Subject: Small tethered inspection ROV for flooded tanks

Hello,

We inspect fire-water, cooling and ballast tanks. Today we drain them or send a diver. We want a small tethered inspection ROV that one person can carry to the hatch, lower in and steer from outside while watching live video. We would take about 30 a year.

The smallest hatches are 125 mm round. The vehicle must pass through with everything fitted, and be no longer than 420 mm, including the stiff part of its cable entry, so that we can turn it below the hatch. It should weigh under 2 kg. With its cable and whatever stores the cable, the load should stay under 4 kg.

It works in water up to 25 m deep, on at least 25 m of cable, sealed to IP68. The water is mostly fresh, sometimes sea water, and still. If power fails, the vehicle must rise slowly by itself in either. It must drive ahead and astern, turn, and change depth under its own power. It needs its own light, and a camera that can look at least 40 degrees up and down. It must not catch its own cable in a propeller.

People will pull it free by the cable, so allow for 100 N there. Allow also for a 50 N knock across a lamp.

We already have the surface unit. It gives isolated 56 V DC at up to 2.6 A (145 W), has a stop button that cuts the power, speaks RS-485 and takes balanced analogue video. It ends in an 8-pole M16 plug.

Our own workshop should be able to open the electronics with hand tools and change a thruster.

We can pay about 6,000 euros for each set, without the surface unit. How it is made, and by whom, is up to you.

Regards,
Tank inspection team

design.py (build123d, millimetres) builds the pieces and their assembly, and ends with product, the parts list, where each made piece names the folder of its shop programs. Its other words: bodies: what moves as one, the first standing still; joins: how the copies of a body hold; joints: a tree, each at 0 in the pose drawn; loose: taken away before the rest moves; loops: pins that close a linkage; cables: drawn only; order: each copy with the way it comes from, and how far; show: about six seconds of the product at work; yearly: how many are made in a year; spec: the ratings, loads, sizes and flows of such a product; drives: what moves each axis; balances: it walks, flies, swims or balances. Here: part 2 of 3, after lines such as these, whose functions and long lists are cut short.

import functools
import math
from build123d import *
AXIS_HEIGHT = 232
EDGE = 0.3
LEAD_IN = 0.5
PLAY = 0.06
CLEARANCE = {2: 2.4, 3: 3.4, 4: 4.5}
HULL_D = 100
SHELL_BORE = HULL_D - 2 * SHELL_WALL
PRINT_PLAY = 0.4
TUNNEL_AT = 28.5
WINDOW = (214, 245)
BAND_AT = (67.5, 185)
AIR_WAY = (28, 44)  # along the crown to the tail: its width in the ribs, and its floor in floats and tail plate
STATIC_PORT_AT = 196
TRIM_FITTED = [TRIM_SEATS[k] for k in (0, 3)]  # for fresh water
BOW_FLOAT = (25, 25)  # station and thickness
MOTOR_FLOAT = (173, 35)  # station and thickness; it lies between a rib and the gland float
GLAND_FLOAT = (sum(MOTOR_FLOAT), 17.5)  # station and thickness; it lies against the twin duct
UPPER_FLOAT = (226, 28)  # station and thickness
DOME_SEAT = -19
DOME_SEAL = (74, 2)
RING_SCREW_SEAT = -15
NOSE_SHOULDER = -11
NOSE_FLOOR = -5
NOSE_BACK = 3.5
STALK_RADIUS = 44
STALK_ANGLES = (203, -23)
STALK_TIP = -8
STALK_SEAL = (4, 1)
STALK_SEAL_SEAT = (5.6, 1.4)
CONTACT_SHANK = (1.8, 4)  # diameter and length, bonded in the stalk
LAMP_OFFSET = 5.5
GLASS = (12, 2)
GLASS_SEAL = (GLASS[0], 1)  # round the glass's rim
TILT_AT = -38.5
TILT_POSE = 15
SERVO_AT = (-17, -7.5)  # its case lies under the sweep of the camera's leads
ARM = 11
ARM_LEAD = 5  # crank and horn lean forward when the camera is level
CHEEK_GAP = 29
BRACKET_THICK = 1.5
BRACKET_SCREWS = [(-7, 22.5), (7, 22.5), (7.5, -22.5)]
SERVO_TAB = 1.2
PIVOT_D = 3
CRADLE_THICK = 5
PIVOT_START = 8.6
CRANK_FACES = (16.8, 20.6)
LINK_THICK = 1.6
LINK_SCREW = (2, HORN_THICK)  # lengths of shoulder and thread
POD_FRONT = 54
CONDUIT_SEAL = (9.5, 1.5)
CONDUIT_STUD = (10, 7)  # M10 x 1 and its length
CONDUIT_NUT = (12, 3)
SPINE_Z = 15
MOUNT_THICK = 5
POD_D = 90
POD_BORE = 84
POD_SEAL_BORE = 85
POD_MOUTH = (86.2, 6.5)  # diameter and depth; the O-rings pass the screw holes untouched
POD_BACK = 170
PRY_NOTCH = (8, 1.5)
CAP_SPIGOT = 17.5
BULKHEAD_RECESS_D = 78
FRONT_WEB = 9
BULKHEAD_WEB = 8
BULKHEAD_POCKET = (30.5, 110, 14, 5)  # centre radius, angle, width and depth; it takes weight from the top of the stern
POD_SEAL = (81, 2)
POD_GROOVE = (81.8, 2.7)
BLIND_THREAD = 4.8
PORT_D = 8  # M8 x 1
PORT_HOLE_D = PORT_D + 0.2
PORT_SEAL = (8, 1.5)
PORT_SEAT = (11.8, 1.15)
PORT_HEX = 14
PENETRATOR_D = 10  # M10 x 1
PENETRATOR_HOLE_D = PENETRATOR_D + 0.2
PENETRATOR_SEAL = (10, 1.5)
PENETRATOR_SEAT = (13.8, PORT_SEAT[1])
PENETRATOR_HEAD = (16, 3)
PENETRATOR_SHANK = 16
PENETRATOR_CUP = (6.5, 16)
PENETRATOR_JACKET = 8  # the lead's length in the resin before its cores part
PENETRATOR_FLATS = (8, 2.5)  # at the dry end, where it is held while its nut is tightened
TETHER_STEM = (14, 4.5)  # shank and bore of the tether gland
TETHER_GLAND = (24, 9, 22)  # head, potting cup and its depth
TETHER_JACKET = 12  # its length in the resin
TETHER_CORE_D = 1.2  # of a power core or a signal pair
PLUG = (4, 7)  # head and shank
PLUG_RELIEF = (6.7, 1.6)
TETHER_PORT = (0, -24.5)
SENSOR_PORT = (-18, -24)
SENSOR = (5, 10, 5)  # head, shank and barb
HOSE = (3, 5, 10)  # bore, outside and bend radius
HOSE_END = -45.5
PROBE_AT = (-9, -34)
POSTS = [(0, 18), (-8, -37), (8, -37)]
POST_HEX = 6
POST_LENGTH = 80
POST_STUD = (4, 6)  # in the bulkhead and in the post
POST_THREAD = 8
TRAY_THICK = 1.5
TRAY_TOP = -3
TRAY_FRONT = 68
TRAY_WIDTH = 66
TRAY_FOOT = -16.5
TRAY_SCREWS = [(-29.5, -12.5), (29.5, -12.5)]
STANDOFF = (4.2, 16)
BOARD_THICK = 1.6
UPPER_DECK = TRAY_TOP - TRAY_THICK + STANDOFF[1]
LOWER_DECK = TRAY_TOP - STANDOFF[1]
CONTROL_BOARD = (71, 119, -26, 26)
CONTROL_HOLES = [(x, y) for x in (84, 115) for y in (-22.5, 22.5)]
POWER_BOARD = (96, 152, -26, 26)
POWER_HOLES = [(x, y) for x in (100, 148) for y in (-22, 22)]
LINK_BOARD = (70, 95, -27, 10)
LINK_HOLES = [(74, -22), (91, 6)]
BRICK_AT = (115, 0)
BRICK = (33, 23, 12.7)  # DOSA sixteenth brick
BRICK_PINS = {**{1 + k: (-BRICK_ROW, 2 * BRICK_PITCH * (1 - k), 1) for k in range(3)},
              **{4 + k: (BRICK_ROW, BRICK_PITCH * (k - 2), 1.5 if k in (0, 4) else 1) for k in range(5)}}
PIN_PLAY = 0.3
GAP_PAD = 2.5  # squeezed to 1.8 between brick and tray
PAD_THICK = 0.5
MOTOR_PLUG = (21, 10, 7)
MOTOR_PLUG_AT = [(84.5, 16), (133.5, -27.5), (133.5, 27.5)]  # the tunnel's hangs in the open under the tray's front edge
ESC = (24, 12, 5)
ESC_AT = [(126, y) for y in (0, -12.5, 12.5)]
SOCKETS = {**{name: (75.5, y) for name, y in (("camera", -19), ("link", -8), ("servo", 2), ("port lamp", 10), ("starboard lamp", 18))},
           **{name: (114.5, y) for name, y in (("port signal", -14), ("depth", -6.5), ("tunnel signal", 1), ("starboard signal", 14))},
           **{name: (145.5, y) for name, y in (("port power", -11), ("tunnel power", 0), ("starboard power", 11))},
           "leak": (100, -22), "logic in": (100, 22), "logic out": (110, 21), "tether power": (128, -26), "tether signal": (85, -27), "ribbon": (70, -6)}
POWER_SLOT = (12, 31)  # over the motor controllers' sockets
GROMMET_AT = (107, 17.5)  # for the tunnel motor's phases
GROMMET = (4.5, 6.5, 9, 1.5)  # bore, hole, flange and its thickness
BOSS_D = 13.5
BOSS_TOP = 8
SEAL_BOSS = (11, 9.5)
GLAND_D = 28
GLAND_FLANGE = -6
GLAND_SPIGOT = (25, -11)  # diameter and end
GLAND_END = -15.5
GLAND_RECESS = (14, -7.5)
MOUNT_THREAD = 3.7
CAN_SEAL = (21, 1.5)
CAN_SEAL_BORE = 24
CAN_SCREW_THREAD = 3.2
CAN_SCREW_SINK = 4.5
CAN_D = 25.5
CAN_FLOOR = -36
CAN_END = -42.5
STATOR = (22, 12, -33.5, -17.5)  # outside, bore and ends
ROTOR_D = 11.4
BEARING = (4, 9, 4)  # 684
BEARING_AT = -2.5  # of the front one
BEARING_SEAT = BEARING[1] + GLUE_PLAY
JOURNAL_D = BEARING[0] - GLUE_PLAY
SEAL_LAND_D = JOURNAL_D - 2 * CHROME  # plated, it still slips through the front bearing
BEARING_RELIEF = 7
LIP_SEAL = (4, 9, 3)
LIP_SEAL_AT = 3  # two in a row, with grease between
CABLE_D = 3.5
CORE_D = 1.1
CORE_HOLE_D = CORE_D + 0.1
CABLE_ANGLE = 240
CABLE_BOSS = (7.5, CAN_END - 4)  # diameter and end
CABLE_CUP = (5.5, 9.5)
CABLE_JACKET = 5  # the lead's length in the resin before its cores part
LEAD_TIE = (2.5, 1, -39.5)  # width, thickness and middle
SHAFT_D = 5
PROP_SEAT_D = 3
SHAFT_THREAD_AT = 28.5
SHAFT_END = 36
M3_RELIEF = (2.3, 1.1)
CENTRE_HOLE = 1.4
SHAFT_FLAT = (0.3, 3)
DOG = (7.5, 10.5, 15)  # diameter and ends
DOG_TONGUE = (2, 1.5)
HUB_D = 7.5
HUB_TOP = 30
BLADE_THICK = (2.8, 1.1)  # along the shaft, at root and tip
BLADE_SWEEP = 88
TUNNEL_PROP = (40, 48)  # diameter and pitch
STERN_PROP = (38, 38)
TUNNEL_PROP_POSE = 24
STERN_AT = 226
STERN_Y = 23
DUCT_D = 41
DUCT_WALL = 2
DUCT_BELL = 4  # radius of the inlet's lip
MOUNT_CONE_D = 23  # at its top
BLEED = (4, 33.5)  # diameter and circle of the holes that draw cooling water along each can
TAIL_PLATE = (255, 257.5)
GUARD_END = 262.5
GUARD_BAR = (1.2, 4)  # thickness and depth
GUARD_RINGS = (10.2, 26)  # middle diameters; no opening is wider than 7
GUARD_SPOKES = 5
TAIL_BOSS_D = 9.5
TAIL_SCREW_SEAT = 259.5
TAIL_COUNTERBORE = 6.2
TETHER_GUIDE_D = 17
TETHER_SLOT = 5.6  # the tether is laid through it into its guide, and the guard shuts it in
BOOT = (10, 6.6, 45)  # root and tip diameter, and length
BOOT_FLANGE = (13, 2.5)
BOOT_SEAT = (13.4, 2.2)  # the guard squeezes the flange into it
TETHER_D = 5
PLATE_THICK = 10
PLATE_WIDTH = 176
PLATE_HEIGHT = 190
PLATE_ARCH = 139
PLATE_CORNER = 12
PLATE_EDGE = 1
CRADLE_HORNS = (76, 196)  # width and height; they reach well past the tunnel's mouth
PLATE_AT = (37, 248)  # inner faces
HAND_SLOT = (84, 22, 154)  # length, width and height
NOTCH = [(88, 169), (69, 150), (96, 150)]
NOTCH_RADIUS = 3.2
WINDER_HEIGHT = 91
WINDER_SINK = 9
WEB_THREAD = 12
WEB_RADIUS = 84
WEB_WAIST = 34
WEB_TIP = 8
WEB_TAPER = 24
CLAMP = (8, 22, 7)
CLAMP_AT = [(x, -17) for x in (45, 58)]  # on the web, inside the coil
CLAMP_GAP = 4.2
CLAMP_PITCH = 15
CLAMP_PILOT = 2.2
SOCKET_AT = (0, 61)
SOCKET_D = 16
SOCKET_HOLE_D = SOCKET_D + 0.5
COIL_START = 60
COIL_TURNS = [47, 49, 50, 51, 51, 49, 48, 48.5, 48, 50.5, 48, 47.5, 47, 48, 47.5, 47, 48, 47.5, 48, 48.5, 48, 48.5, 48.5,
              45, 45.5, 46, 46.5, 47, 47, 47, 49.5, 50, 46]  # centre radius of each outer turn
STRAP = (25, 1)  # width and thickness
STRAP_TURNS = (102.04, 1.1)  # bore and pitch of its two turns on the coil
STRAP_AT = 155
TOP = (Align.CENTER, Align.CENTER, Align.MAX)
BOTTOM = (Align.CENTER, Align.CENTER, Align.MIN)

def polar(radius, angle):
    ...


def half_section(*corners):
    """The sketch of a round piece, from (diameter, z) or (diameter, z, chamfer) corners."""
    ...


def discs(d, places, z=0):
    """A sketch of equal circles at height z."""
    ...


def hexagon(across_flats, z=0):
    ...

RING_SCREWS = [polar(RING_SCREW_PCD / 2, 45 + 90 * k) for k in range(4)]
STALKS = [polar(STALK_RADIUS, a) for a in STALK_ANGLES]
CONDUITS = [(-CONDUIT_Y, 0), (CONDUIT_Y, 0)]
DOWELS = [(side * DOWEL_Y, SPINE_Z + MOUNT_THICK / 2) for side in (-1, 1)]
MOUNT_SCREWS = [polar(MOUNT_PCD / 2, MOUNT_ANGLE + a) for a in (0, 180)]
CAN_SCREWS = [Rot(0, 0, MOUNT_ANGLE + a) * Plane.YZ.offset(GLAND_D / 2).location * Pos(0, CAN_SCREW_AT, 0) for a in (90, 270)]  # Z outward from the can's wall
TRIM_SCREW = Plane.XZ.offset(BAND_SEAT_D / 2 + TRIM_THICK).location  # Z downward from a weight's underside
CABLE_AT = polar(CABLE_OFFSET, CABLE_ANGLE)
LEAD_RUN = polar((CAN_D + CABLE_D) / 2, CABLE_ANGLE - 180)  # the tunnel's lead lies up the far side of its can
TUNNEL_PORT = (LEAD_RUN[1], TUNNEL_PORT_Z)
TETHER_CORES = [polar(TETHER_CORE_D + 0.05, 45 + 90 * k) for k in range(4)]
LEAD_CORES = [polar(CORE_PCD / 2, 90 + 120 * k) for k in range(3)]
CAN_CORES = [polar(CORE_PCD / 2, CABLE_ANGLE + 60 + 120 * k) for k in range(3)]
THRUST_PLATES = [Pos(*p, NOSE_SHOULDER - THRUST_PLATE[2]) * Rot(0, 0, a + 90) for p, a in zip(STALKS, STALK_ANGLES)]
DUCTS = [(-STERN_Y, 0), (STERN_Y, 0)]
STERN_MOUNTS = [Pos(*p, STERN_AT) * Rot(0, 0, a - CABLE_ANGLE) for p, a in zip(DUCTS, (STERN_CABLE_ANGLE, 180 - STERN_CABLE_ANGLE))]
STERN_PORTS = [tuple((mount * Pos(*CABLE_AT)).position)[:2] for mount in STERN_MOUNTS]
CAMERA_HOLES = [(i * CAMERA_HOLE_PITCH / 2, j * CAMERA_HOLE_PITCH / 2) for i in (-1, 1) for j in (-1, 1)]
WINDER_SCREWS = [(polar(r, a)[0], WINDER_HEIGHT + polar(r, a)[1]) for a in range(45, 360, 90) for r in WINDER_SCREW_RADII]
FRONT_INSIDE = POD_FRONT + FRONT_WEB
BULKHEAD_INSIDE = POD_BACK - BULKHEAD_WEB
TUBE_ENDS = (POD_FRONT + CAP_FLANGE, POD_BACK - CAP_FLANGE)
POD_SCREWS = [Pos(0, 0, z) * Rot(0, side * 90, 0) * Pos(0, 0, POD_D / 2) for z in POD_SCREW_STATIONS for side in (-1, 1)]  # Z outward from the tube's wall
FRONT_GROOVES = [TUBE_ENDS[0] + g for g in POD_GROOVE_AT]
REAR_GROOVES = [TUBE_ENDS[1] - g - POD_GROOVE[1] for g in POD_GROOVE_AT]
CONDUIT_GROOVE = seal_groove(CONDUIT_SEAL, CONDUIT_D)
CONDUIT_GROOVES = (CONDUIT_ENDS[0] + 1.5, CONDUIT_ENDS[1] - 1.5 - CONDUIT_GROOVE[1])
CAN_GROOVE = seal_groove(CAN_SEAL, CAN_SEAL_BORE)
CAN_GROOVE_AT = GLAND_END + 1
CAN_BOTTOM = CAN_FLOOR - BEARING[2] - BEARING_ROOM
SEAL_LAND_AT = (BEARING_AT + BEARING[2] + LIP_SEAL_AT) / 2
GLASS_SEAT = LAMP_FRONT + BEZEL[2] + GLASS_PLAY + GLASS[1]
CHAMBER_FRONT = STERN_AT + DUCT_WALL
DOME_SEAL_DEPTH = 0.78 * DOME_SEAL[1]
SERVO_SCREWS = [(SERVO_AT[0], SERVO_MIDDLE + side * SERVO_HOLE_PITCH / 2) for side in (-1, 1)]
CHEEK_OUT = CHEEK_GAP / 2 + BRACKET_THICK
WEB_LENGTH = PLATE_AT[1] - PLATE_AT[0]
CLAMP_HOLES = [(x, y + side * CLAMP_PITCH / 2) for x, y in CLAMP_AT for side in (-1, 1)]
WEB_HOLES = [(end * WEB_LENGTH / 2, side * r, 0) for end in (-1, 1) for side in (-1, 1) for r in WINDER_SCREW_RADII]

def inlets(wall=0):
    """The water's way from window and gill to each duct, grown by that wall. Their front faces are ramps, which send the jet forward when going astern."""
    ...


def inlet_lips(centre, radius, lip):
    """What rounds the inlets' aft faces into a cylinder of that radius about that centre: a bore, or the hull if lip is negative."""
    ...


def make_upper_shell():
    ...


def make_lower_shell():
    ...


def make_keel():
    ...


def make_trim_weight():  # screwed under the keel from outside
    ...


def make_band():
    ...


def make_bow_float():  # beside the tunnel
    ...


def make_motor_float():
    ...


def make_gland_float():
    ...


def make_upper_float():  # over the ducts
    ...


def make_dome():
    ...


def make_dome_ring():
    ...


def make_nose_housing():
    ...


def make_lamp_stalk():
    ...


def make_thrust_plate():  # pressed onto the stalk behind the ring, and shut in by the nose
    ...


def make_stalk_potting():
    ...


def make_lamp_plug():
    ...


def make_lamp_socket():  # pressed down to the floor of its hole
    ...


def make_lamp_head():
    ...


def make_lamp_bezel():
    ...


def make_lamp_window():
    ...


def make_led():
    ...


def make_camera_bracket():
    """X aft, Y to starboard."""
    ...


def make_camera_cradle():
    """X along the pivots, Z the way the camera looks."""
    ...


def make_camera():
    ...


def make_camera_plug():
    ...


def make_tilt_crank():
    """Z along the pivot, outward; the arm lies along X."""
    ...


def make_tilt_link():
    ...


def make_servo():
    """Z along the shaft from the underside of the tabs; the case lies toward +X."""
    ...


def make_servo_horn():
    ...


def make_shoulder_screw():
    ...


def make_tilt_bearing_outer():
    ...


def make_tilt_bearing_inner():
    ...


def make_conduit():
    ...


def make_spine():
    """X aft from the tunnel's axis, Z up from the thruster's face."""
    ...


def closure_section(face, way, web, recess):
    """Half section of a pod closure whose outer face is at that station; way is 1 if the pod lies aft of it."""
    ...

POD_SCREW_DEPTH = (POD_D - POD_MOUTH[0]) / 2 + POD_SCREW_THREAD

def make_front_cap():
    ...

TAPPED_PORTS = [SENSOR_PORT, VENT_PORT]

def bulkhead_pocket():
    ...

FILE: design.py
def make_bulkhead():
    with BuildPart() as part:
        revolve(closure_section(POD_BACK, -1, BULKHEAD_WEB, BULKHEAD_RECESS_D), Axis.Z)
        extrude(discs(PENETRATOR_HOLE_D, STERN_PORTS, POD_BACK), -BULKHEAD_WEB, mode=Mode.SUBTRACT)
        extrude(discs(PENETRATOR_SEAT[0], STERN_PORTS, POD_BACK), -PENETRATOR_SEAT[1], mode=Mode.SUBTRACT)
        extrude(discs(PORT_HOLE_D, [TETHER_PORT], POD_BACK), -BULKHEAD_WEB, mode=Mode.SUBTRACT)
        extrude(discs(PORT_D, TAPPED_PORTS, POD_BACK), -BULKHEAD_WEB, mode=Mode.SUBTRACT)
        extrude(discs(PORT_SEAT[0], [TETHER_PORT, *TAPPED_PORTS], POD_BACK), -PORT_SEAT[1], mode=Mode.SUBTRACT)
        extrude(discs(3, POSTS, POD_BACK), -BLIND_THREAD, mode=Mode.SUBTRACT)
        extrude(discs(3, TRAY_SCREWS, BULKHEAD_INSIDE), BLIND_THREAD, mode=Mode.SUBTRACT)
        extrude(Pos(0, 0, BULKHEAD_INSIDE) * bulkhead_pocket(), BULKHEAD_POCKET[3], dir=(0, 0, 1), mode=Mode.SUBTRACT)
        with Locations(*POD_SCREWS[2:]):
            Hole(1.5, POD_SCREW_DEPTH)
    return part.part


def make_pod_tube():
    (mouth, land), seat = POD_MOUTH, CAP_SPIGOT + 1
    bore = [(mouth + 2 * EDGE, 0), (mouth, EDGE), (mouth, land), (POD_SEAL_BORE, land + 2), (POD_SEAL_BORE, seat), (POD_BORE, seat + 1)]
    front, back = TUBE_ENDS
    with BuildPart() as part:
        revolve(half_section((POD_D, front), (POD_D, back), *[(d, back - depth) for d, depth in bore], *[(d, front + depth) for d, depth in reversed(bore)]), Axis.Z)
        with Locations(*POD_SCREWS):
            Hole(CLEARANCE[3] / 2, POD_D - POD_BORE)
        with Locations(*[(0, 0, z) for z in TUBE_ENDS]):
            Box(PRY_NOTCH[0], 2 * POD_D, 2 * PRY_NOTCH[1], mode=Mode.SUBTRACT)
    return part.part


def make_penetrator():
    (d, head), (cup, depth), (across, length), end = PENETRATOR_HEAD, PENETRATOR_CUP, PENETRATOR_FLATS, -PENETRATOR_SHANK
    with BuildPart() as part:
        revolve(half_section((0, end), (PENETRATOR_D, end, 0.6), (PENETRATOR_D, 0), (d, 0), (d, head, LEAD_IN), (cup, head), (cup, head - depth), (0, head - depth)), Axis.Z)
        with Locations(*LEAD_CORES):
            Hole(CORE_HOLE_D / 2)
        with Locations(*[(side * (across + PENETRATOR_D) / 2, 0, end) for side in (-1, 1)]):
            Box(PENETRATOR_D, PENETRATOR_D, length, align=BOTTOM, mode=Mode.SUBTRACT)
    return part.part


def make_lead_potting(cup, jacket, cores):
    """The resin in a cup whose mouth is at z = 0. The jacket ends in it; beyond, each core is bared, soldered solid and potted apart, so no water passes along the lead."""
    with BuildPart() as part:
        Cylinder(cup[0] / 2, cup[1], align=TOP)
        Hole(CABLE_D / 2, jacket)
        extrude(discs(CORE_D, cores, -jacket), jacket - cup[1], mode=Mode.SUBTRACT)
    return part.part


def make_tether_gland():
    (head, cup, depth), (shank, bore) = TETHER_GLAND, TETHER_STEM
    with BuildPart() as part:
        extrude(hexagon(PORT_HEX), head)
        revolve(half_section((0, 0), (0, -shank), (PORT_D, -shank, 0.6), (PORT_D, 0)), Axis.Z)
        Hole(bore / 2)
        extrude(discs(cup, [(0, 0)], head), -depth, mode=Mode.SUBTRACT)
    return part.part


def make_tether_potting():
    """The jacket stays whole and ends in the resin. Beyond its end the aramid fibre is fanned out in the cup, where it takes the pull, and the cores are blocked apart."""
    (head, cup, depth), (shank, bore) = TETHER_GLAND, TETHER_STEM
    with BuildPart() as part:
        extrude(discs(cup, [(0, 0)], head), -depth)
        extrude(discs(bore, [(0, 0)], head), -head - shank)
        extrude(discs(TETHER_D, [(0, 0)], head), -TETHER_JACKET, mode=Mode.SUBTRACT)
        extrude(discs(TETHER_CORE_D, TETHER_CORES, head), -head - shank, mode=Mode.SUBTRACT)
    return part.part


def make_vent_plug():
    root, width = PLUG_RELIEF
    with BuildPart() as part:
        extrude(hexagon(PORT_HEX), PLUG[0])
        revolve(half_section((0, 0), (0, -PLUG[1]), (PORT_D, -PLUG[1], 0.6), (PORT_D, -width), (root, -width), (root, 0)), Axis.Z)
    return part.part


def make_depth_sensor():
    head, shank, barb = SENSOR
    with BuildPart() as part:
        extrude(hexagon(PORT_HEX), head)
        revolve(half_section((0, head + barb), (0, -shank), (PORT_D, -shank, 0.6), (PORT_D, 0), (HOSE[0], 0), (HOSE[0], head + barb, EDGE)), Axis.Z)
        extrude(discs(1.5, [(0, 0)], head + barb), -barb - 2, mode=Mode.SUBTRACT)
    return part.part


def make_static_hose():
    """From the sensor's barb down through the lower shell, clear of the stern thrusters' suction."""
    (bore, outside, radius), start, (y, z) = HOSE, POD_BACK + SENSOR[0], SENSOR_PORT
    with BuildPart() as part:
        with BuildLine() as path:
            FilletPolyline((y, z, start), (y, z, STATIC_PORT_AT), (y, HOSE_END, STATIC_PORT_AT), radius=radius)
        with BuildSketch(Plane.XY.offset(start)):
            with Locations(SENSOR_PORT):
                Circle(outside / 2)
                Circle(bore / 2, mode=Mode.SUBTRACT)
        sweep(path=path.wire())
    return part.part


def make_stern_post():
    with BuildPart() as part:
        extrude(hexagon(POST_HEX), POST_LENGTH)
        extrude(discs(3, [(0, 0)]), POST_THREAD, mode=Mode.SUBTRACT)
        extrude(discs(3, [(0, 0)], POST_LENGTH), -POST_THREAD, mode=Mode.SUBTRACT)
    return part.part


def make_tray():
    t, bend = TRAY_THICK, BULKHEAD_INSIDE - 2 * TRAY_THICK
    with BuildPart() as part:
        with BuildSketch(Plane.XZ) as section:
            with BuildLine():
                Polyline((TRAY_FRONT, TRAY_TOP), (BULKHEAD_INSIDE, TRAY_TOP), (BULKHEAD_INSIDE, TRAY_FOOT), (BULKHEAD_INSIDE - t, TRAY_FOOT),
                         (BULKHEAD_INSIDE - t, TRAY_TOP - t), (TRAY_FRONT, TRAY_TOP - t), close=True)
            make_face()
            fillet(section.vertices().sort_by_distance((BULKHEAD_INSIDE, TRAY_TOP, 0))[0], 2 * t)
            fillet(section.vertices().sort_by_distance((BULKHEAD_INSIDE - t, TRAY_TOP - t, 0))[0], t)
        extrude(amount=TRAY_WIDTH / 2, both=True)
        with BuildSketch(Plane.XY.offset(TRAY_TOP)):
            with Locations(*CONTROL_HOLES, *POWER_HOLES, *LINK_HOLES):
                Circle(STANDOFF[0] / 2)
            with Locations(SOCKETS["tunnel power"]):
                RectangleRounded(*POWER_SLOT, t)
            with Locations(GROMMET_AT):
                Circle(GROMMET[1] / 2)
        extrude(amount=-t, mode=Mode.SUBTRACT)
        with BuildSketch(Plane.YZ.offset(bend)):
            with Locations(*TRAY_SCREWS):
                Circle(CLEARANCE[3] / 2)
        extrude(amount=2 * t, mode=Mode.SUBTRACT)
    return part.part


def make_grommet():
    (bore, hole, flange, lip), under = GROMMET, -TRAY_THICK
    with BuildPart() as part:
        revolve(half_section((bore, lip, EDGE), (flange, lip, LEAD_IN), (flange, 0), (hole, 0), (hole, under), (flange, under), (flange, under - lip, LEAD_IN),
                             (bore, under - lip, EDGE)), Axis.Z)
    return part.part


def bare_board(outline, holes):
    x0, x1, y0, y1 = outline
    with BuildSketch() as sketch:
        with Locations(((x0 + x1) / 2, (y0 + y1) / 2)):
            Rectangle(x1 - x0, y1 - y0)
        with Locations(*holes):
            Circle(1.6, mode=Mode.SUBTRACT)
    return sketch.sketch


def make_control_board():
    with BuildPart() as part:
        extrude(bare_board(CONTROL_BOARD, CONTROL_HOLES), BOARD_THICK)
    return part.part


def make_power_board():
    with BuildPart() as part:
        extrude(bare_board(POWER_BOARD, POWER_HOLES), BOARD_THICK)
        for x, y, d in BRICK_PINS.values():
            with Locations((BRICK_AT[0] + x, BRICK_AT[1] + y)):
                Hole((d + PIN_PLAY) / 2)
    return part.part


def make_link_board():
    with BuildPart() as part:
        extrude(bare_board(LINK_BOARD, LINK_HOLES), BOARD_THICK)
    return part.part


def make_block(length, width, height):
    """A bought module, pad or sachet, standing on z = 0."""
    with BuildPart() as part:
        with BuildSketch():
            RectangleRounded(length, width, 1)
        extrude(amount=height)
    return part.part


def make_brick():
    with BuildPart() as part:
        add(make_block(*BRICK))
        for x, y, d in BRICK_PINS.values():
            extrude(discs(d, [(x, y)]), -BOARD_THICK - 1)
    return part.part


# ---------------------------------------------------------------- thrusters

def make_gland_nose():
    spigot, land, (root, width), seat = GLAND_SPIGOT[0] - PLAY, CAN_SEAL_BORE - PLAY, CAN_GROOVE, BEARING_SEAT
    with BuildPart() as part:
        revolve(half_section((LIP_SEAL[1], SEAL_BOSS[1], EDGE), (SEAL_BOSS[0], SEAL_BOSS[1], 0.2), (SEAL_BOSS[0], BOSS_TOP), (BOSS_D, BOSS_TOP, LEAD_IN), (BOSS_D, 0),
                             (GLAND_D, 0, 1), (GLAND_D, GLAND_FLANGE), (spigot, GLAND_FLANGE), (spigot, GLAND_SPIGOT[1]), (land, GLAND_SPIGOT[1] - LEAD_IN),
                             (land, CAN_GROOVE_AT + width), (root, CAN_GROOVE_AT + width), (root, CAN_GROOVE_AT), (land, CAN_GROOVE_AT), (land, GLAND_END, EDGE),
                             (GLAND_RECESS[0], GLAND_END), GLAND_RECESS, (seat + 0.4, GLAND_RECESS[1]), (seat + 0.4, BEARING_AT - LEAD_IN), (seat, BEARING_AT),
                             (seat, BEARING_AT + BEARING[2]), (BEARING_RELIEF, BEARING_AT + BEARING[2]), (BEARING_RELIEF, LIP_SEAL_AT), (LIP_SEAL[1], LIP_SEAL_AT)), Axis.Z)
        extrude(discs(2, MOUNT_SCREWS), -MOUNT_THREAD, mode=Mode.SUBTRACT)
        with Locations(*CAN_SCREWS):
            Hole(1, (GLAND_D - GLAND_SPIGOT[0]) / 2 + CAN_SCREW_THREAD)
    return part.part


def make_motor_can():
    (outside, _, back, front), (mouth, step) = STATOR, GLAND_SPIGOT
    with BuildPart() as part:
        revolve(half_section((mouth, GLAND_FLANGE, EDGE), (GLAND_D, GLAND_FLANGE), (GLAND_D, front), (CAN_D, front - 2), (CAN_D, CAN_END, LEAD_IN), (0, CAN_END),
                             (0, CAN_BOTTOM), (BEARING_SEAT, CAN_BOTTOM), (BEARING_SEAT, CAN_FLOOR, EDGE), (outside - 1.5, CAN_FLOOR), (outside - 1.5, back),
                             (outside, back), (outside, front, EDGE), (CAN_SEAL_BORE, front), (CAN_SEAL_BORE, step - 1.3), (mouth, step - 0.3)), Axis.Z)
        extrude(discs(CABLE_BOSS[0], [CABLE_AT], CAN_END), CABLE_BOSS[1] - CAN_END)
        extrude(Pos(*CABLE_AT) * discs(CORE_HOLE_D, CAN_CORES, CAN_END), CAN_FLOOR - CAN_END, mode=Mode.SUBTRACT)
        extrude(discs(CABLE_CUP[0], [CABLE_AT], CABLE_BOSS[1]), CABLE_CUP[1], mode=Mode.SUBTRACT)
        with Locations(*CAN_SCREWS):
            CounterSinkHole(CLEARANCE[2] / 2, CAN_SCREW_SINK / 2, GLAND_D - mouth, counter_sink_angle=90)
    return part.part


def make_lead_tie():  # holds the tunnel's lead to its can
    width, thick, middle = LEAD_TIE
    with BuildPart() as part:
        with BuildSketch(Plane.XY.offset(middle)):
            for grow, mode in ((thick, Mode.ADD), (0, Mode.SUBTRACT)):
                can, lead = CAN_D / 2 + grow, CABLE_D / 2 + grow
                lean = math.degrees(math.acos((CAN_D - CABLE_D) / (CAN_D + CABLE_D)))
                sides = [(Vector(*polar(can, CABLE_ANGLE + 180 + a)), Vector(*LEAD_RUN) + Vector(*polar(lead, CABLE_ANGLE + 180 + a))) for a in (-lean, lean)]
                with BuildLine():
                    ThreePointArc(sides[0][0], polar(can, CABLE_ANGLE), sides[1][0])
                    ThreePointArc(sides[0][1], Vector(*LEAD_RUN) - Vector(*polar(lead, CABLE_ANGLE)), sides[1][1])
                    for side in sides:
                        Line(*side)
                make_face(mode=mode)
        extrude(amount=width / 2, both=True)
    return part.part


DOG_SCREW_AT = (DOG[1] + DOG[2]) / 2


def make_propeller_shaft():
    journal, end, seat, (root, width) = JOURNAL_D, CAN_FLOOR - BEARING[2], PROP_SEAT_D - 0.03, M3_RELIEF
    with BuildPart() as part:
        revolve(half_section((0, end), (journal, end, EDGE), (journal, CAN_FLOOR), (SHAFT_D, CAN_FLOOR), (SHAFT_D, BEARING_AT), (journal, BEARING_AT),
                             (journal, SEAL_LAND_AT), (SEAL_LAND_D, SEAL_LAND_AT), (SEAL_LAND_D, DOG[1], 0.2),
                             (seat, DOG[1]), (seat, SHAFT_THREAD_AT - width), (root, SHAFT_THREAD_AT - width), (root, SHAFT_THREAD_AT), (3, SHAFT_THREAD_AT),
                             (3, SHAFT_END, EDGE), (CENTRE_HOLE, SHAFT_END), (0, SHAFT_END - polar(CENTRE_HOLE, 30)[0])), Axis.Z)
        with Locations((0, PROP_SEAT_D / 2 - SHAFT_FLAT[0], DOG_SCREW_AT)):
            Box(PROP_SEAT_D, 1, SHAFT_FLAT[1], align=(Align.CENTER, Align.MIN, Align.CENTER), mode=Mode.SUBTRACT)
    return part.part


def make_drive_dog():
    d, start, end = DOG
    with BuildPart() as part:
        extrude(discs(d, [(0, 0)], start), end - start)
        with BuildSketch(Plane.XY.offset(end)):
            Circle(d / 2)
            Rectangle(d, DOG_TONGUE[0], mode=Mode.INTERSECT)
        extrude(amount=DOG_TONGUE[1])
        extrude(discs(PROP_SEAT_D, [(0, 0)], start), end - start + DOG_TONGUE[1], mode=Mode.SUBTRACT)
        with Locations((0, 0, DOG_SCREW_AT)):
            Cylinder(1, d, rotation=(-90, 0, 0), align=BOTTOM, mode=Mode.SUBTRACT)
    return part.part


def blade_sections(diameter, pitch, hand):
    """Radial sections of one blade, from its straight top edge, whose corner is eased, down the helix to its rounded heel."""
    sections = []
    for share, reach in ((0, 0.95), (0.02, 0.985), (0.07, 1), (0.15, 1), (0.3, 1), (0.45, 1), (0.6, 0.99), (0.72, 0.95), (0.83, 0.86), (0.93, 0.7), (1, 0.45)):
        angle, root, tip = share * BLADE_SWEEP, HUB_D / 2 - 0.8, reach * diameter / 2
        z = HUB_TOP - 0.2 - BLADE_THICK[0] / 2 - pitch * angle / 360
        corners = [(root, z - BLADE_THICK[0] / 2), (tip, z - BLADE_THICK[1] / 2), (tip, z + BLADE_THICK[1] / 2), (root, z + BLADE_THICK[0] / 2)]
        sections.append(Face(Wire.make_polygon([(*polar(r, -hand * angle), height) for r, height in corners])))
    return sections


def propeller(diameter, pitch, hand):
    """Three blades; hand is 1 for a right-hand screw."""
    with BuildPart() as blade:
        loft(blade_sections(diameter, pitch, hand))
    with BuildPart() as part:
        extrude(discs(HUB_D, [(0, 0)], DOG[2]), HUB_TOP - DOG[2])
        with PolarLocations(0, 3):
            add(blade.part)
        extrude(discs(PROP_SEAT_D, [(0, 0)]), HUB_TOP, mode=Mode.SUBTRACT)
        with Locations((0, 0, DOG[2])):
            Box(HUB_D + 1, DOG_TONGUE[0] + PRINT_PLAY, DOG_TONGUE[1] + PRINT_PLAY, align=BOTTOM, mode=Mode.SUBTRACT)
    return part.part


def make_tunnel_propeller():
    return propeller(*TUNNEL_PROP, -1)


def make_port_propeller():
    return propeller(*STERN_PROP, -1)


def make_starboard_propeller():
    return propeller(*STERN_PROP, 1)

def make_twin_duct():
    """Both ducts with their inlets; the thrusters hang on the inlets' front wall, so no strut stands in the stream."""
    (front, back), mouth, post_end, outside = TAIL_PLATE, WINDOW[1], POD_BACK + POST_LENGTH, SHELL_BORE - 2 * PRINT_PLAY
    with BuildPart() as part:
        add(inlets(DUCT_WALL))
        Cylinder(outside / 2, back, align=BOTTOM, mode=Mode.INTERSECT)
        extrude(discs(outside, [(0, 0)], front), back - front)
        extrude(discs(DUCT_D + 2 * DUCT_WALL, DUCTS, mouth), front - mouth)
        extrude(discs(TAIL_BOSS_D, POSTS, post_end), front - post_end)
        extrude(discs(TETHER_GUIDE_D, [TETHER_PORT], post_end), front - post_end)
        add(inlets(), mode=Mode.SUBTRACT)
        extrude(discs(DUCT_D, DUCTS, mouth), back - mouth, mode=Mode.SUBTRACT)
        add(inlet_lips(STERN_Y, DUCT_D / 2, DUCT_BELL), mode=Mode.SUBTRACT)
        with Locations(*[(*p, CHAMBER_FRONT) for p in DUCTS]):
            Cone(GLAND_D / 2, MOUNT_CONE_D / 2, MOUNT_THICK - DUCT_WALL, align=BOTTOM)
        extrude(discs(BOSS_D + PRINT_PLAY, DUCTS, STERN_AT), MOUNT_THICK, mode=Mode.SUBTRACT)
        with Locations(*[mount * Pos(*p) for mount in STERN_MOUNTS for p in MOUNT_SCREWS]):
            Cylinder(CLEARANCE[2] / 2, MOUNT_THICK, align=BOTTOM, mode=Mode.SUBTRACT)
        bleeds = [(side * (STERN_Y + x), y) for side in (-1, 1) for x, y in (polar(BLEED[1] / 2, a) for a in (120, 180, 240))]
        extrude(discs(BLEED[0], bleeds, STERN_AT), DUCT_WALL, mode=Mode.SUBTRACT)
        extrude(discs(CLEARANCE[3], POSTS, post_end), back - post_end, mode=Mode.SUBTRACT)
        extrude(discs(BOOT_SEAT[0], [TETHER_PORT], back), -BOOT_SEAT[1], mode=Mode.SUBTRACT)
        with BuildSketch(Plane.XY.offset(post_end)):  # the tether's slot, which also drains the shell, and the end of the air way
            with Locations(TETHER_PORT):
                Circle(TETHER_SLOT / 2)
                Rectangle(TETHER_SLOT, HULL_D, align=(Align.CENTER, Align.MAX))
            with Locations((0, AIR_WAY[1])):
                Rectangle(HULL_D, HULL_D, align=(Align.CENTER, Align.MIN))
        extrude(amount=back - post_end, mode=Mode.SUBTRACT)
    return part.part


def make_tail_guard():
    """Rounded bars over both outlets, and the closed eye that holds the tether's boot."""
    (thick, depth), front, (upper, port, starboard) = GUARD_BAR, TAIL_PLATE[1], POSTS
    middle = GUARD_END - depth / 2
    with BuildPart() as spoke:
        with BuildSketch(Plane.XZ.offset(-GUARD_RINGS[0] / 2)):
            with Locations((0, middle)):
                SlotOverall(depth - thick, thick, rotation=90)
        extrude(amount=-(DUCT_D + DUCT_WALL - GUARD_RINGS[0]) / 2)
    with BuildPart() as grille:
        with BuildSketch(Plane.XZ):
            with Locations(*[(d / 2, middle) for d in GUARD_RINGS]):
                SlotOverall(depth, thick, rotation=90)
        revolve(axis=Axis.Z)
        with PolarLocations(0, GUARD_SPOKES):
            add(spoke.part)
    with BuildPart() as part:
        with BuildSketch(Plane.XY.offset(front)):
            with Locations(*DUCTS):
                Circle(DUCT_D / 2 + DUCT_WALL)
            with Locations(upper):
                Circle(TAIL_BOSS_D / 2)
            with Locations((0, port[1])):
                SlotCenterToCenter(starboard[0] - port[0], TAIL_BOSS_D)
                Rectangle(TETHER_GUIDE_D, upper[1] - port[1], align=(Align.CENTER, Align.MIN))
        extrude(amount=GUARD_END - front)
        extrude(discs(DUCT_D, DUCTS, front), GUARD_END - front, mode=Mode.SUBTRACT)
        fillet(part.edges(Select.LAST).group_by(Axis.Z)[-1], 0.75 * DUCT_WALL)
        with Locations(*DUCTS):
            add(grille.part)
        with Locations(*[(*p, GUARD_END) for p in POSTS]):
            CounterBoreHole(CLEARANCE[3] / 2, TAIL_COUNTERBORE / 2, GUARD_END - TAIL_SCREW_SEAT)
        with Locations((*TETHER_PORT, GUARD_END)):
            CounterSinkHole(BOOT[0] / 2, BOOT[0] / 2 + LEAD_IN, counter_sink_angle=60)
    return part.part


def make_tether_boot():  # holds the tether 40 clear of the outlets
    (root, tip, length), (flange, thick), neck = BOOT, BOOT_FLANGE, GUARD_END - TAIL_PLATE[1]
    with BuildPart() as part:
        revolve(half_section((TETHER_D, -thick), (flange, -thick, EDGE), (flange, 0), (root, 0), (root, neck), (tip, length, EDGE), (TETHER_D, length)), Axis.Z)
    return part.part


# ---------------------------------------------------------------- winder

def plate_outline(notched):
    """A winder plate seen from outside, standing on Y = 0."""
    with BuildSketch() as sketch:
        Rectangle(PLATE_WIDTH, PLATE_HEIGHT + 1, align=(Align.CENTER, Align.MIN))
        with Locations((0, PLATE_HEIGHT - PLATE_ARCH)):
            Circle(PLATE_ARCH, mode=Mode.INTERSECT)
        if notched:
            Polygon(*NOTCH, align=None, mode=Mode.SUBTRACT)
            fillet(sketch.vertices().filter_by(lambda v: v.X > 0 and v.Y > WINDER_HEIGHT), NOTCH_RADIUS)
        fillet(sketch.vertices().filter_by(lambda v: abs(v.X) > PLATE_WIDTH / 2 - 1 and not (notched and v.X > 0 and v.Y > WINDER_HEIGHT)), PLATE_CORNER)
        Rectangle(*CRADLE_HORNS, align=(Align.CENTER, Align.MIN))  # cradle
        with Locations((0, AXIS_HEIGHT)):
            Circle(HULL_D / 2, mode=Mode.SUBTRACT)
        fillet(sketch.vertices().filter_by(lambda v: v.Y > CRADLE_HORNS[1] - 0.1), 1.5)
        fillet(sketch.vertices().filter_by(lambda v: abs(abs(v.X) - CRADLE_HORNS[0] / 2) < 0.01 and WINDER_HEIGHT < v.Y < PLATE_HEIGHT), NOTCH_RADIUS)
        with Locations((0, HAND_SLOT[2])):
            SlotOverall(*HAND_SLOT[:2], mode=Mode.SUBTRACT)
    return sketch.sketch


def make_front_plate():
    with BuildPart() as part:
        extrude(plate_outline(True), PLATE_THICK, dir=(0, 0, 1))
        fillet(part.edges().filter_by(Plane.XY), PLATE_EDGE)
        with Locations(*[(x, y, PLATE_THICK) for x, y in WINDER_SCREWS]):
            CounterSinkHole(CLEARANCE[4] / 2, WINDER_SINK / 2, counter_sink_angle=90)
    return part.part


def make_rear_plate():
    with BuildPart() as part:
        extrude(plate_outline(False), PLATE_THICK, dir=(0, 0, 1))
        fillet(part.edges().filter_by(Plane.XY), PLATE_EDGE)
        with Locations(*[(x, y, PLATE_THICK) for x, y in WINDER_SCREWS]):
            CounterSinkHole(CLEARANCE[4] / 2, WINDER_SINK / 2, counter_sink_angle=90)
        with Locations(SOCKET_AT):
            Hole(SOCKET_HOLE_D / 2)
    return part.part


def make_winder_web():
    half, slot = WEB_LENGTH / 2, PLATE_THICK + 0.6
    quarter = [(half - WEB_TAPER, WEB_WAIST), (half - WEB_TIP, WEB_RADIUS), (half, WEB_RADIUS)]
    side = [(-x, y) for x, y in reversed(quarter)] + quarter
    with BuildPart() as part:
        with BuildSketch() as sketch:
            Polygon(*[(x, -y) for x, y in side], *reversed(side), align=None)
            fillet(sketch.vertices().filter_by(lambda v: abs(abs(v.Y) - WEB_WAIST) < 0.1), 3.5)
            with Locations((half, 0)):  # halving slot
                SlotCenterToCenter(WEB_LENGTH, slot, mode=Mode.SUBTRACT)
        extrude(amount=PLATE_THICK / 2, both=True)
        with Locations(*WEB_HOLES):
            Cylinder(2, 2 * WEB_THREAD, rotation=(0, 90, 0), mode=Mode.SUBTRACT)
        with Locations(*CLAMP_HOLES):
            Hole(CLAMP_PILOT / 2)
    return part.part


def make_tether_clamp():  # squeezes the tether onto the web
    with BuildPart() as part:
        add(make_block(*CLAMP))
        with BuildSketch(Plane.YZ):
            SlotOverall(2 * CLAMP_GAP, TETHER_D, rotation=90)
        extrude(amount=CLAMP[0], both=True, mode=Mode.SUBTRACT)
        with GridLocations(0, CLAMP_PITCH, 1, 2):
            Hole(CLEARANCE[3] / 2)
    return part.part


def make_tether_coil():
    """The wound tether, Z along the winder."""
    core, turn = math.hypot(WEB_WAIST, PLATE_THICK / 2), TETHER_D - 0.05
    with BuildPart() as part:
        with BuildSketch(Plane.XZ):
            turns = [(r, COIL_START + (k + 0.5) * turn) for k, r in enumerate(COIL_TURNS)]
            Polygon((core, turns[0][1]), *turns, (core, turns[-1][1]), align=None)
            with Locations(*turns):
                Circle(TETHER_D / 2)
        revolve(axis=Axis.Z)
    return part.part


def make_vehicle_strap():
    """Wound twice round the coil, as for launching, in half turns about two centres."""
    (width, thick), (bore, pitch) = STRAP, STRAP_TURNS
    with BuildPart() as part:
        with BuildSketch():
            with BuildLine():
                for face in (bore / 2, bore / 2 + thick):
                    for k in range(4):
                        CenterArc((k % 2 * pitch / 2, 0), face + k * pitch / 2, k % 2 * 180, 180)
                for end in (bore / 2, bore / 2 + 2 * pitch):
                    Line((end, 0), (end + thick, 0))
            make_face()
        extrude(amount=width)
    return part.part


def make_topside_socket():
    with BuildPart() as part:
        revolve(half_section((0, -PLATE_THICK - 12), (10, -PLATE_THICK - 12), (13, -PLATE_THICK - 7), (SOCKET_D, -PLATE_THICK - 7), (SOCKET_D, 0), (21, 0), (21, 2.5),
                             (17, 2.5), (17, 9, LEAD_IN), (13, 9), (13, 2), (0, 2)), Axis.Z)
        extrude(discs(1, [(0, 0), *[polar(4, k * 360 / 7) for k in range(7)]], 2), 5)
    return part.part


# ---------------------------------------------------------------- standard parts

def make_cap_screw(d, length):
    head, key = {2: (3.8, 1.5), 3: (5.5, 2.5)}[d]
    with BuildPart() as part:
        revolve(half_section((0, -length), (d, -length, 0.12 * d), (d, 0), (head, 0), (head, d, 0.08 * d), (0, d)), Axis.Z)
        extrude(hexagon(key, d), -0.55 * d, mode=Mode.SUBTRACT)
    return part.part


def make_countersunk_screw(d, length):
    with BuildPart() as part:
        revolve(half_section((0, -length), (d, -length, 0.1 * d), (d, -0.62 * d), (2.24 * d, 0), (0, 0)), Axis.Z)
        extrude(hexagon({2: 1.3, 3: 2, 4: 2.5}[d]), -0.44 * d, mode=Mode.SUBTRACT)
    return part.part


def make_button_screw(length):
    with BuildPart() as part:
        revolve(half_section((0, -length), (3, -length, 0.36), (3, 0), (5.7, 0), (5.7, 0.25), (5.2, 0.66), (2.6, 1.65), (0, 1.65)), Axis.Z)
        extrude(hexagon(2, 1.65), -1.1, mode=Mode.SUBTRACT)
    return part.part


def make_tapping_screw(length):
    with BuildPart() as part:
        revolve(half_section((0, -length), (0.6, -length), (2.9, 2.3 - length), (2.9, 0), (5.5, 0), (5.5, 2.4, 1), (0, 2.4)), Axis.Z)
        with Locations((0, 0, 2.4)):
            for turn in (0, 90):
                Box(3, 0.6, 2.6, rotation=(0, 0, turn), mode=Mode.SUBTRACT)
    return part.part


def make_set_screw(d, length):
    with BuildPart() as part:
        revolve(half_section((0, -length), (d, -length, 0.12 * d), (d, 0), (0, 0)), Axis.Z)
        extrude(hexagon({2: 0.9, 3: 1.5}[d]), -0.4 * d, mode=Mode.SUBTRACT)
    return part.part


def make_nut(d, across_flats, height, collar=0):
    with BuildPart() as part:
        extrude(hexagon(across_flats), height)
        revolve(half_section((0, 0), (1.16 * across_flats, 0, 0.08 * across_flats), (1.16 * across_flats, height, 0.08 * across_flats), (0, height)), Axis.Z, mode=Mode.INTERSECT)
        if collar:
            revolve(half_section((0, height), (5.2, height), (5.2, height + collar, 0.4), (0, height + collar)), Axis.Z)
        Hole(d / 2)
    return part.part


def make_ring(bore, outside, height):
    """A washer, standoff, bearing ring, seal or motor part, standing on z = 0."""
    with BuildPart() as part:
        Cylinder(outside / 2, height, align=BOTTOM)
        Hole(bore / 2)
    return part.part


def make_bearing_outer():
    _, outside, width = BEARING
    with BuildPart() as part:
        revolve(half_section((5.7, EDGE), (7.4, EDGE), (7.4, 0), (outside, 0), (outside, width), (7.4, width), (7.4, width - EDGE), (5.7, width - EDGE)), Axis.Z)
    return part.part


def make_pin(d, length):
    with BuildPart() as part:
        revolve(half_section((0, 0), (d, 0, 0.1 * d), (d, length, 0.1 * d), (0, length)), Axis.Z)
    return part.part


def make_o_ring(bore, cord):
    with BuildPart() as part:
        Torus((bore + cord) / 2, cord / 2)
    return part.part


# ---------------------------------------------------------------- places

LEVEL = Pos(0, 0, AXIS_HEIGHT)
HULL = LEVEL * Plane.YZ.location
FLIP = Rot(180, 0, 0)
THRUSTERS = [LEVEL * Pos(TUNNEL_AT, 0, SPINE_Z), *[HULL * mount for mount in STERN_MOUNTS]]
ROTORS = [THRUSTERS[0] * Rot(0, 0, TUNNEL_PROP_POSE), *THRUSTERS[1:]]
LAMPS = [HULL * Rot(0, 0, a) * Pos(STALK_RADIUS - LAMP_OFFSET, 0, 0) for a in STALK_ANGLES]
PORTS = [HULL * Pos(*TUNNEL_PORT, POD_FRONT) * FLIP, *[HULL * Pos(*p, POD_BACK) for p in (*STERN_PORTS, TETHER_PORT, *TAPPED_PORTS)]]
PIVOT = LEVEL * Pos(TILT_AT, 0, 0) * Rot(0, -TILT_POSE, 0)
CAMERA = PIVOT * Plane((0, 0, 0), x_dir=(0, -1, 0), z_dir=(-1, 0, 0)).location
TO_PORT = Plane((0, 0, 0), x_dir=(0, 0, -1), z_dir=(0, -1, 0)).location
TO_STARBOARD = TO_PORT * FLIP
CRANK = PIVOT * TO_PORT * Pos(0, 0, CRANK_FACES[0]) * Rot(0, 0, -ARM_LEAD)
SERVO = LEVEL * Pos(SERVO_AT[0], -CHEEK_OUT, SERVO_AT[1]) * TO_PORT
HORN = SERVO * Rot(0, 0, TILT_POSE - ARM_LEAD)
LINK_PINS = [CRANK * Pos(ARM, 0, CRANK_FACES[1] - CRANK_FACES[0]), HORN * Pos(ARM, 0, CRANK_FACES[1] - CHEEK_OUT)]
LINK = Plane(LINK_PINS[0].position, x_dir=LINK_PINS[1].position - LINK_PINS[0].position, z_dir=(0, -1, 0)).location * Pos(0, 0, (LINK_SCREW[0] - LINK_THICK) / 2)
PLATES = [Plane((PLATE_AT[0], 0, 0), x_dir=(0, -1, 0), z_dir=(-1, 0, 0)).location, Plane.YZ.offset(PLATE_AT[1]).location]
WINDER = Pos(sum(PLATE_AT) / 2, 0, WINDER_HEIGHT)
WEBS = [WINDER * Rot(45, 0, 0), WINDER * Rot(-45, 0, 0) * Rot(0, 0, 180)]
CLAMPS = [WEBS[0] * Pos(*p, -PLATE_THICK / 2) * FLIP for p in CLAMP_AT]
TRAY_UNDER = TRAY_TOP - TRAY_THICK
MOTOR_PLUGS = [Pos(*p, z) for p, z in zip(MOTOR_PLUG_AT, (TRAY_UNDER - MOTOR_PLUG[2], TRAY_TOP, TRAY_TOP))]


def both_sides(station, thick):
    """The places of a float to port, where it is turned end for end, and to starboard."""
    return [HULL * Pos(0, 0, station + thick) * Rot(0, 180, 0), HULL * Pos(0, 0, station)]


if __name__ == "__main__":
    can, gland, shaft, dog = make_motor_can(), make_gland_nose(), make_propeller_shaft(), make_drive_dog()
    stator, rotor = make_ring(STATOR[1], STATOR[0] - 0.04, STATOR[3] - STATOR[2]), make_ring(SHAFT_D + 0.04, ROTOR_D, STATOR[3] - STATOR[2])
    bearing_outer, bearing_inner, lip_seal = make_bearing_outer(), make_ring(BEARING[0], 5.6, BEARING[2]), make_ring(SEAL_LAND_D, *LIP_SEAL[1:])
    bearings = [place * Pos(0, 0, z) for place in THRUSTERS for z in (CAN_FLOOR - BEARING[2], BEARING_AT)]
    tilt_bearings = [PIVOT * side * Pos(0, 0, CHEEK_OUT) * FLIP for side in (TO_PORT, TO_STARBOARD)]
    washer, standoff, penetrator, conduit, post = make_ring(3.2, 7, 0.5), make_ring(3, *STANDOFF), make_penetrator(), make_conduit(), make_stern_post()
    stalk, head, bezel, window, led = make_lamp_stalk(), make_lamp_head(), make_lamp_bezel(), make_lamp_window(), make_led()
    m2x5, m2x6, m2x8, m3x5, m3x6, m3x12 = [make_cap_screw(*size) for size in ((2, 5), (2, 6), (2, 8), (3, 5), (3, 6), (3, 12))]
    winder_screw, web, band = make_countersunk_screw(4, 20), make_winder_web(), make_band()
    bow_float, lead_potting = make_bow_float(), make_lead_potting(PENETRATOR_CUP, PENETRATOR_JACKET, LEAD_CORES)
    motor_potting = make_lead_potting(CABLE_CUP, CABLE_JACKET, [(x, -y) for x, y in CAN_CORES])
    can_screw, lock_nut, conduit_nut = make_countersunk_screw(2, 4), make_nut(3, 5.5, 2.4, 1.6), make_nut(CONDUIT_STUD[0], *CONDUIT_NUT)
    deck_screws = [(*p, UPPER_DECK + BOARD_THICK) for p in CONTROL_HOLES], [(*p, LOWER_DECK - BOARD_THICK) for p in POWER_HOLES + LINK_HOLES]
    assembly = Compound(children=[
        PLATES[0] * make_front_plate(),  # Front plate-1
        PLATES[1] * make_rear_plate(),  # Rear plate-1
        *[place * web for place in WEBS],  # Winder web
        *[place * Pos(x, y, PLATE_THICK) * winder_screw for place in PLATES for x, y in WINDER_SCREWS],  # Winder screw
        Pos(0, 0, WINDER_HEIGHT) * Plane.YZ.location * make_tether_coil(),  # Tether coil-1
        Pos(STRAP_AT, 0, WINDER_HEIGHT) * Plane.YZ.location * make_vehicle_strap(),  # Vehicle strap-1
        *[place * make_tether_clamp() for place in CLAMPS],  # Tether clamp
        *[place * Pos(0, side * CLAMP_PITCH / 2, CLAMP[2]) * make_tapping_screw(16) for place in CLAMPS for side in (-1, 1)],  # Clamp screw
        PLATES[1] * Pos(*SOCKET_AT, PLATE_THICK) * make_topside_socket(),  # Topside socket-1
        PLATES[1] * Pos(*SOCKET_AT, -4) * make_nut(SOCKET_D, 19, 4),  # Socket nut-1
        HULL * make_upper_shell(),  # Upper shell-1
        HULL * make_lower_shell(),  # Lower shell-1
        HULL * make_keel(),  # Keel-1
        *[HULL * Pos(0, 0, z) * make_trim_weight() for z in TRIM_FITTED],  # Trim weight
        *[HULL * Pos(0, 0, z) * TRIM_SCREW * Pos(0, 0, -0.04) * make_countersunk_screw(3, 6) for z in TRIM_FITTED],  # Trim screw
        *[HULL * Pos(0, 0, z) * band for z in BAND_AT],  # Band
        HULL * Pos(0, 0, UPPER_FLOAT[0]) * make_upper_float(),  # Upper float-1
        HULL * Pos(0, 0, MOTOR_FLOAT[0]) * make_motor_float(),  # Motor float-1
        HULL * Pos(0, 0, GLAND_FLOAT[0]) * make_gland_float(),  # Gland float-1
        *[place * bow_float for place in both_sides(*BOW_FLOAT)],  # Bow float
        HULL * make_dome(),  # Dome-1
        HULL * make_dome_ring(),  # Dome ring-1
        HULL * make_nose_housing(),  # Nose housing-1
        HULL * Pos(0, 0, DOME_SEAT + DOME_SEAL_DEPTH / 2) * make_o_ring(*DOME_SEAL),  # Dome seal-1
        *[HULL * Pos(*p, RING_SCREW_SEAT) * FLIP * m3x12 for p in RING_SCREWS],  # Ring screw
        *[HULL * Pos(*p, 0) * stalk for p in STALKS],  # Lamp stalk
        *[HULL * place * make_thrust_plate() for place in THRUST_PLATES],  # Thrust plate
        *[HULL * Pos(*p, NOSE_SHOULDER + STALK_SEAL_SEAT[1] / 2) * make_o_ring(*STALK_SEAL) for p in STALKS],  # Stalk seal
        *[HULL * Pos(*p, STALK_TIP - CONTACT_SHANK[1]) * make_stalk_potting() for p in STALKS],  # Stalk potting
        *[HULL * Pos(*p, 0) * make_lamp_plug() for p in STALKS],  # Lamp plug
        *[HULL * Pos(*p, 0) * make_lamp_socket() for p in STALKS],  # Lamp socket
        *[place * head for place in LAMPS],  # Lamp head
        *[place * led for place in LAMPS],  # LED
        *[place * Pos(0, 0, GLASS_SEAT - GLASS[1] / 2) * make_o_ring(*GLASS_SEAL) for place in LAMPS],  # Window seal
        *[place * window for place in LAMPS],  # Lamp window
        *[place * bezel for place in LAMPS],  # Lamp bezel
        LEVEL * make_camera_bracket(),  # Camera bracket-1
        *[HULL * Pos(*p, NOSE_FLOOR - BRACKET_THICK) * FLIP * m2x6 for p in BRACKET_SCREWS],  # Bracket screw
        *[place * make_tilt_bearing_outer() for place in tilt_bearings],  # Tilt bearing outer
        *[place * make_tilt_bearing_inner() for place in tilt_bearings],  # Tilt bearing inner
        CAMERA * make_camera_cradle(),  # Camera cradle-1
        CAMERA * make_camera(),  # Camera-1
        CAMERA * make_camera_plug(),  # Camera plug-1
        *[CAMERA * Pos(*p, CRADLE_THICK / 2) * m2x8 for p in CAMERA_HOLES],  # Camera screw
        PIVOT * TO_PORT * Pos(0, 0, PIVOT_START) * make_pin(PIVOT_D, 12),  # Drive pivot-1
        PIVOT * TO_STARBOARD * Pos(0, 0, PIVOT_START) * make_pin(PIVOT_D, 8),  # Idle pivot-1
        CRANK * make_tilt_crank(),  # Tilt crank-1
        CRANK * Pos(-PIVOT_D / 2 - 2.5, 0, (CRANK_FACES[1] - CRANK_FACES[0]) / 2) * Rot(0, -90, 0) * make_set_screw(2, 2.5),  # Crank screw-1
        LINK * make_tilt_link(),  # Tilt link-1
        *[place * make_shoulder_screw() for place in LINK_PINS],  # Link screw
        SERVO * make_servo(),  # Servo-1
        HORN * make_servo_horn(),  # Servo horn-1
        *[LEVEL * Pos(x, -CHEEK_OUT - SERVO_TAB, z) * TO_PORT * m2x5 for x, z in SERVO_SCREWS],  # Servo screw
        *[LEVEL * Pos(x, -CHEEK_GAP / 2, z) * TO_STARBOARD * Rot(0, 0, 30) * make_nut(2, 4, 1.6) for x, z in SERVO_SCREWS],  # Servo nut
        *[HULL * Pos(*p, 0) * conduit for p in CONDUITS],  # Conduit
        *[HULL * Pos(*p, z + CONDUIT_GROOVE[1] / 2) * make_o_ring(*CONDUIT_SEAL) for p in CONDUITS for z in CONDUIT_GROOVES],  # Conduit seal
        *[HULL * face * Pos(*p) * conduit_nut for face in (Pos(0, 0, FRONT_INSIDE), Pos(0, 0, NOSE_FLOOR) * FLIP) for p in CONDUITS],  # Conduit nut
        THRUSTERS[0] * make_spine(),  # Spine-1
        *[HULL * Pos(*p, z - 4) * make_pin(3, 8) for z in (NOSE_BACK, POD_FRONT) for p in DOWELS],  # Spine dowel
        HULL * make_front_cap(),  # Front cap-1
        HULL * make_pod_tube(),  # Pod tube-1
        HULL * make_bulkhead(),  # Bulkhead-1
        *[HULL * Pos(0, 0, z + POD_GROOVE[1] / 2) * make_o_ring(*POD_SEAL) for z in FRONT_GROOVES + REAR_GROOVES],  # Pod seal
        *[HULL * place * make_button_screw(8) for place in POD_SCREWS],  # Pod screw
        *[place * penetrator for place in PORTS[:3]],  # Penetrator
        PORTS[3] * make_tether_gland(),  # Tether gland-1
        *[place * Pos(0, 0, -web_thick) * FLIP * conduit_nut for place, web_thick in zip(PORTS, (FRONT_WEB, BULKHEAD_WEB, BULKHEAD_WEB))],  # Penetrator nut
        PORTS[3] * Pos(0, 0, -BULKHEAD_WEB) * FLIP * make_nut(PORT_D, 13, 4),  # Gland nut-1
        *[place * Pos(0, 0, -PENETRATOR_SEAT[1] / 2) * make_o_ring(*PENETRATOR_SEAL) for place in PORTS[:3]],  # Penetrator seal
        *[place * Pos(0, 0, -PORT_SEAT[1] / 2) * make_o_ring(*PORT_SEAL) for place in PORTS[3:]],  # Port seal
        *[place * Pos(0, 0, PENETRATOR_HEAD[1]) * lead_potting for place in PORTS[:3]],  # Lead potting
        PORTS[3] * make_tether_potting(),  # Tether potting-1
        PORTS[4] * make_depth_sensor(),  # Depth sensor-1
        PORTS[5] * make_vent_plug(),  # Vent plug-1
        HULL * make_static_hose(),  # Static hose-1
        HULL * Pos(*PROBE_AT, BULKHEAD_INSIDE) * FLIP * make_block(6, 4, 2),  # Leak probe-1
        LEVEL * make_tray(),  # Tray-1
        LEVEL * Pos(*GROMMET_AT, TRAY_TOP) * make_grommet(),  # Grommet-1
        *[HULL * Pos(*p, BULKHEAD_INSIDE - TRAY_THICK) * FLIP * m3x5 for p in TRAY_SCREWS],  # Tray screw
        *[LEVEL * Pos(*p, TRAY_UNDER) * standoff for p in CONTROL_HOLES],  # Standoff
        *[LEVEL * Pos(*p, TRAY_TOP) * FLIP * standoff for p in POWER_HOLES + LINK_HOLES],  # Standoff
        LEVEL * Pos(0, 0, UPPER_DECK) * make_control_board(),  # Control board-1
        LEVEL * Pos(0, 0, LOWER_DECK - BOARD_THICK) * make_power_board(),  # Power board-1
        LEVEL * Pos(0, 0, LOWER_DECK - BOARD_THICK) * make_link_board(),  # Link board-1
        *[LEVEL * Pos(*p) * m3x6 for p in deck_screws[0]],  # Board screw
        *[LEVEL * Pos(*p) * FLIP * m3x6 for p in deck_screws[1]],  # Board screw
        LEVEL * Pos(*BRICK_AT, LOWER_DECK) * make_brick(),  # Converter brick-1
        LEVEL * Pos(*BRICK_AT, LOWER_DECK + BRICK[2]) * make_block(*BRICK[:2], GAP_PAD),  # Brick pad-1
        *[LEVEL * Pos(*p, TRAY_TOP) * make_block(*ESC[:2], PAD_THICK) for p in ESC_AT],  # Controller pad
        *[LEVEL * Pos(*p, TRAY_TOP + PAD_THICK) * make_block(*ESC) for p in ESC_AT],  # Motor controller
        *[LEVEL * place * make_block(*MOTOR_PLUG) for place in MOTOR_PLUGS],  # Motor plug
        LEVEL * Pos(82, -10, TRAY_TOP) * make_block(20, 16, 5),  # Desiccant-1
        *[HULL * Pos(*p, POD_BACK + POST_STUD[1]) * make_set_screw(3, sum(POST_STUD)) for p in POSTS],  # Post stud
        *[HULL * Pos(*p, POD_BACK) * post for p in POSTS],  # Stern post
        HULL * make_twin_duct(),  # Twin duct-1
        HULL * Pos(*TETHER_PORT, TAIL_PLATE[1]) * make_tether_boot(),  # Tether boot-1
        HULL * make_tail_guard(),  # Tail guard-1
        *[HULL * Pos(*p, TAIL_SCREW_SEAT) * make_cap_screw(3, 16) for p in POSTS],  # Duct screw
        *[place * can for place in THRUSTERS],  # Motor can
        *[place * Pos(*CABLE_AT, CABLE_BOSS[1]) * FLIP * motor_potting for place in THRUSTERS],  # Motor potting
        THRUSTERS[0] * make_lead_tie(),  # Lead tie-1
        *[place * seat * can_screw for place in THRUSTERS for seat in CAN_SCREWS],  # Can screw
        *[place * gland for place in THRUSTERS],  # Gland nose
        *[place * Pos(0, 0, CAN_GROOVE_AT + CAN_GROOVE[1] / 2) * make_o_ring(*CAN_SEAL) for place in THRUSTERS],  # Can seal
        *[place * Pos(0, 0, STATOR[2]) * stator for place in THRUSTERS],  # Stator
        *[place * Pos(0, 0, STATOR[2]) * rotor for place in ROTORS],  # Rotor
        *[place * bearing_outer for place in bearings],  # Shaft bearing outer
        *[place * bearing_inner for place in bearings],  # Shaft bearing inner
        *[place * Pos(0, 0, LIP_SEAL_AT + k * LIP_SEAL[2]) * lip_seal for place in THRUSTERS for k in range(2)],  # Shaft seal
        *[place * Pos(*p, MOUNT_THICK) * m2x8 for place in THRUSTERS for p in MOUNT_SCREWS],  # Thruster screw
        *[place * shaft for place in ROTORS],  # Propeller shaft
        *[place * dog for place in ROTORS],  # Drive dog
        *[place * Pos(0, PROP_SEAT_D / 2 - SHAFT_FLAT[0] + 2.5, DOG_SCREW_AT) * Rot(-90, 0, 0) * make_set_screw(2, 2.5) for place in ROTORS],  # Dog screw
        ROTORS[0] * make_tunnel_propeller(),  # Tunnel propeller-1
        ROTORS[1] * make_port_propeller(),  # Port propeller-1
        ROTORS[2] * make_starboard_propeller(),  # Starboard propeller-1
        *[place * Pos(0, 0, HUB_TOP) * washer for place in ROTORS],  # Propeller washer
        *[place * Pos(0, 0, HUB_TOP + 0.5) * lock_nut for place in ROTORS],  # Propeller nut
    ])
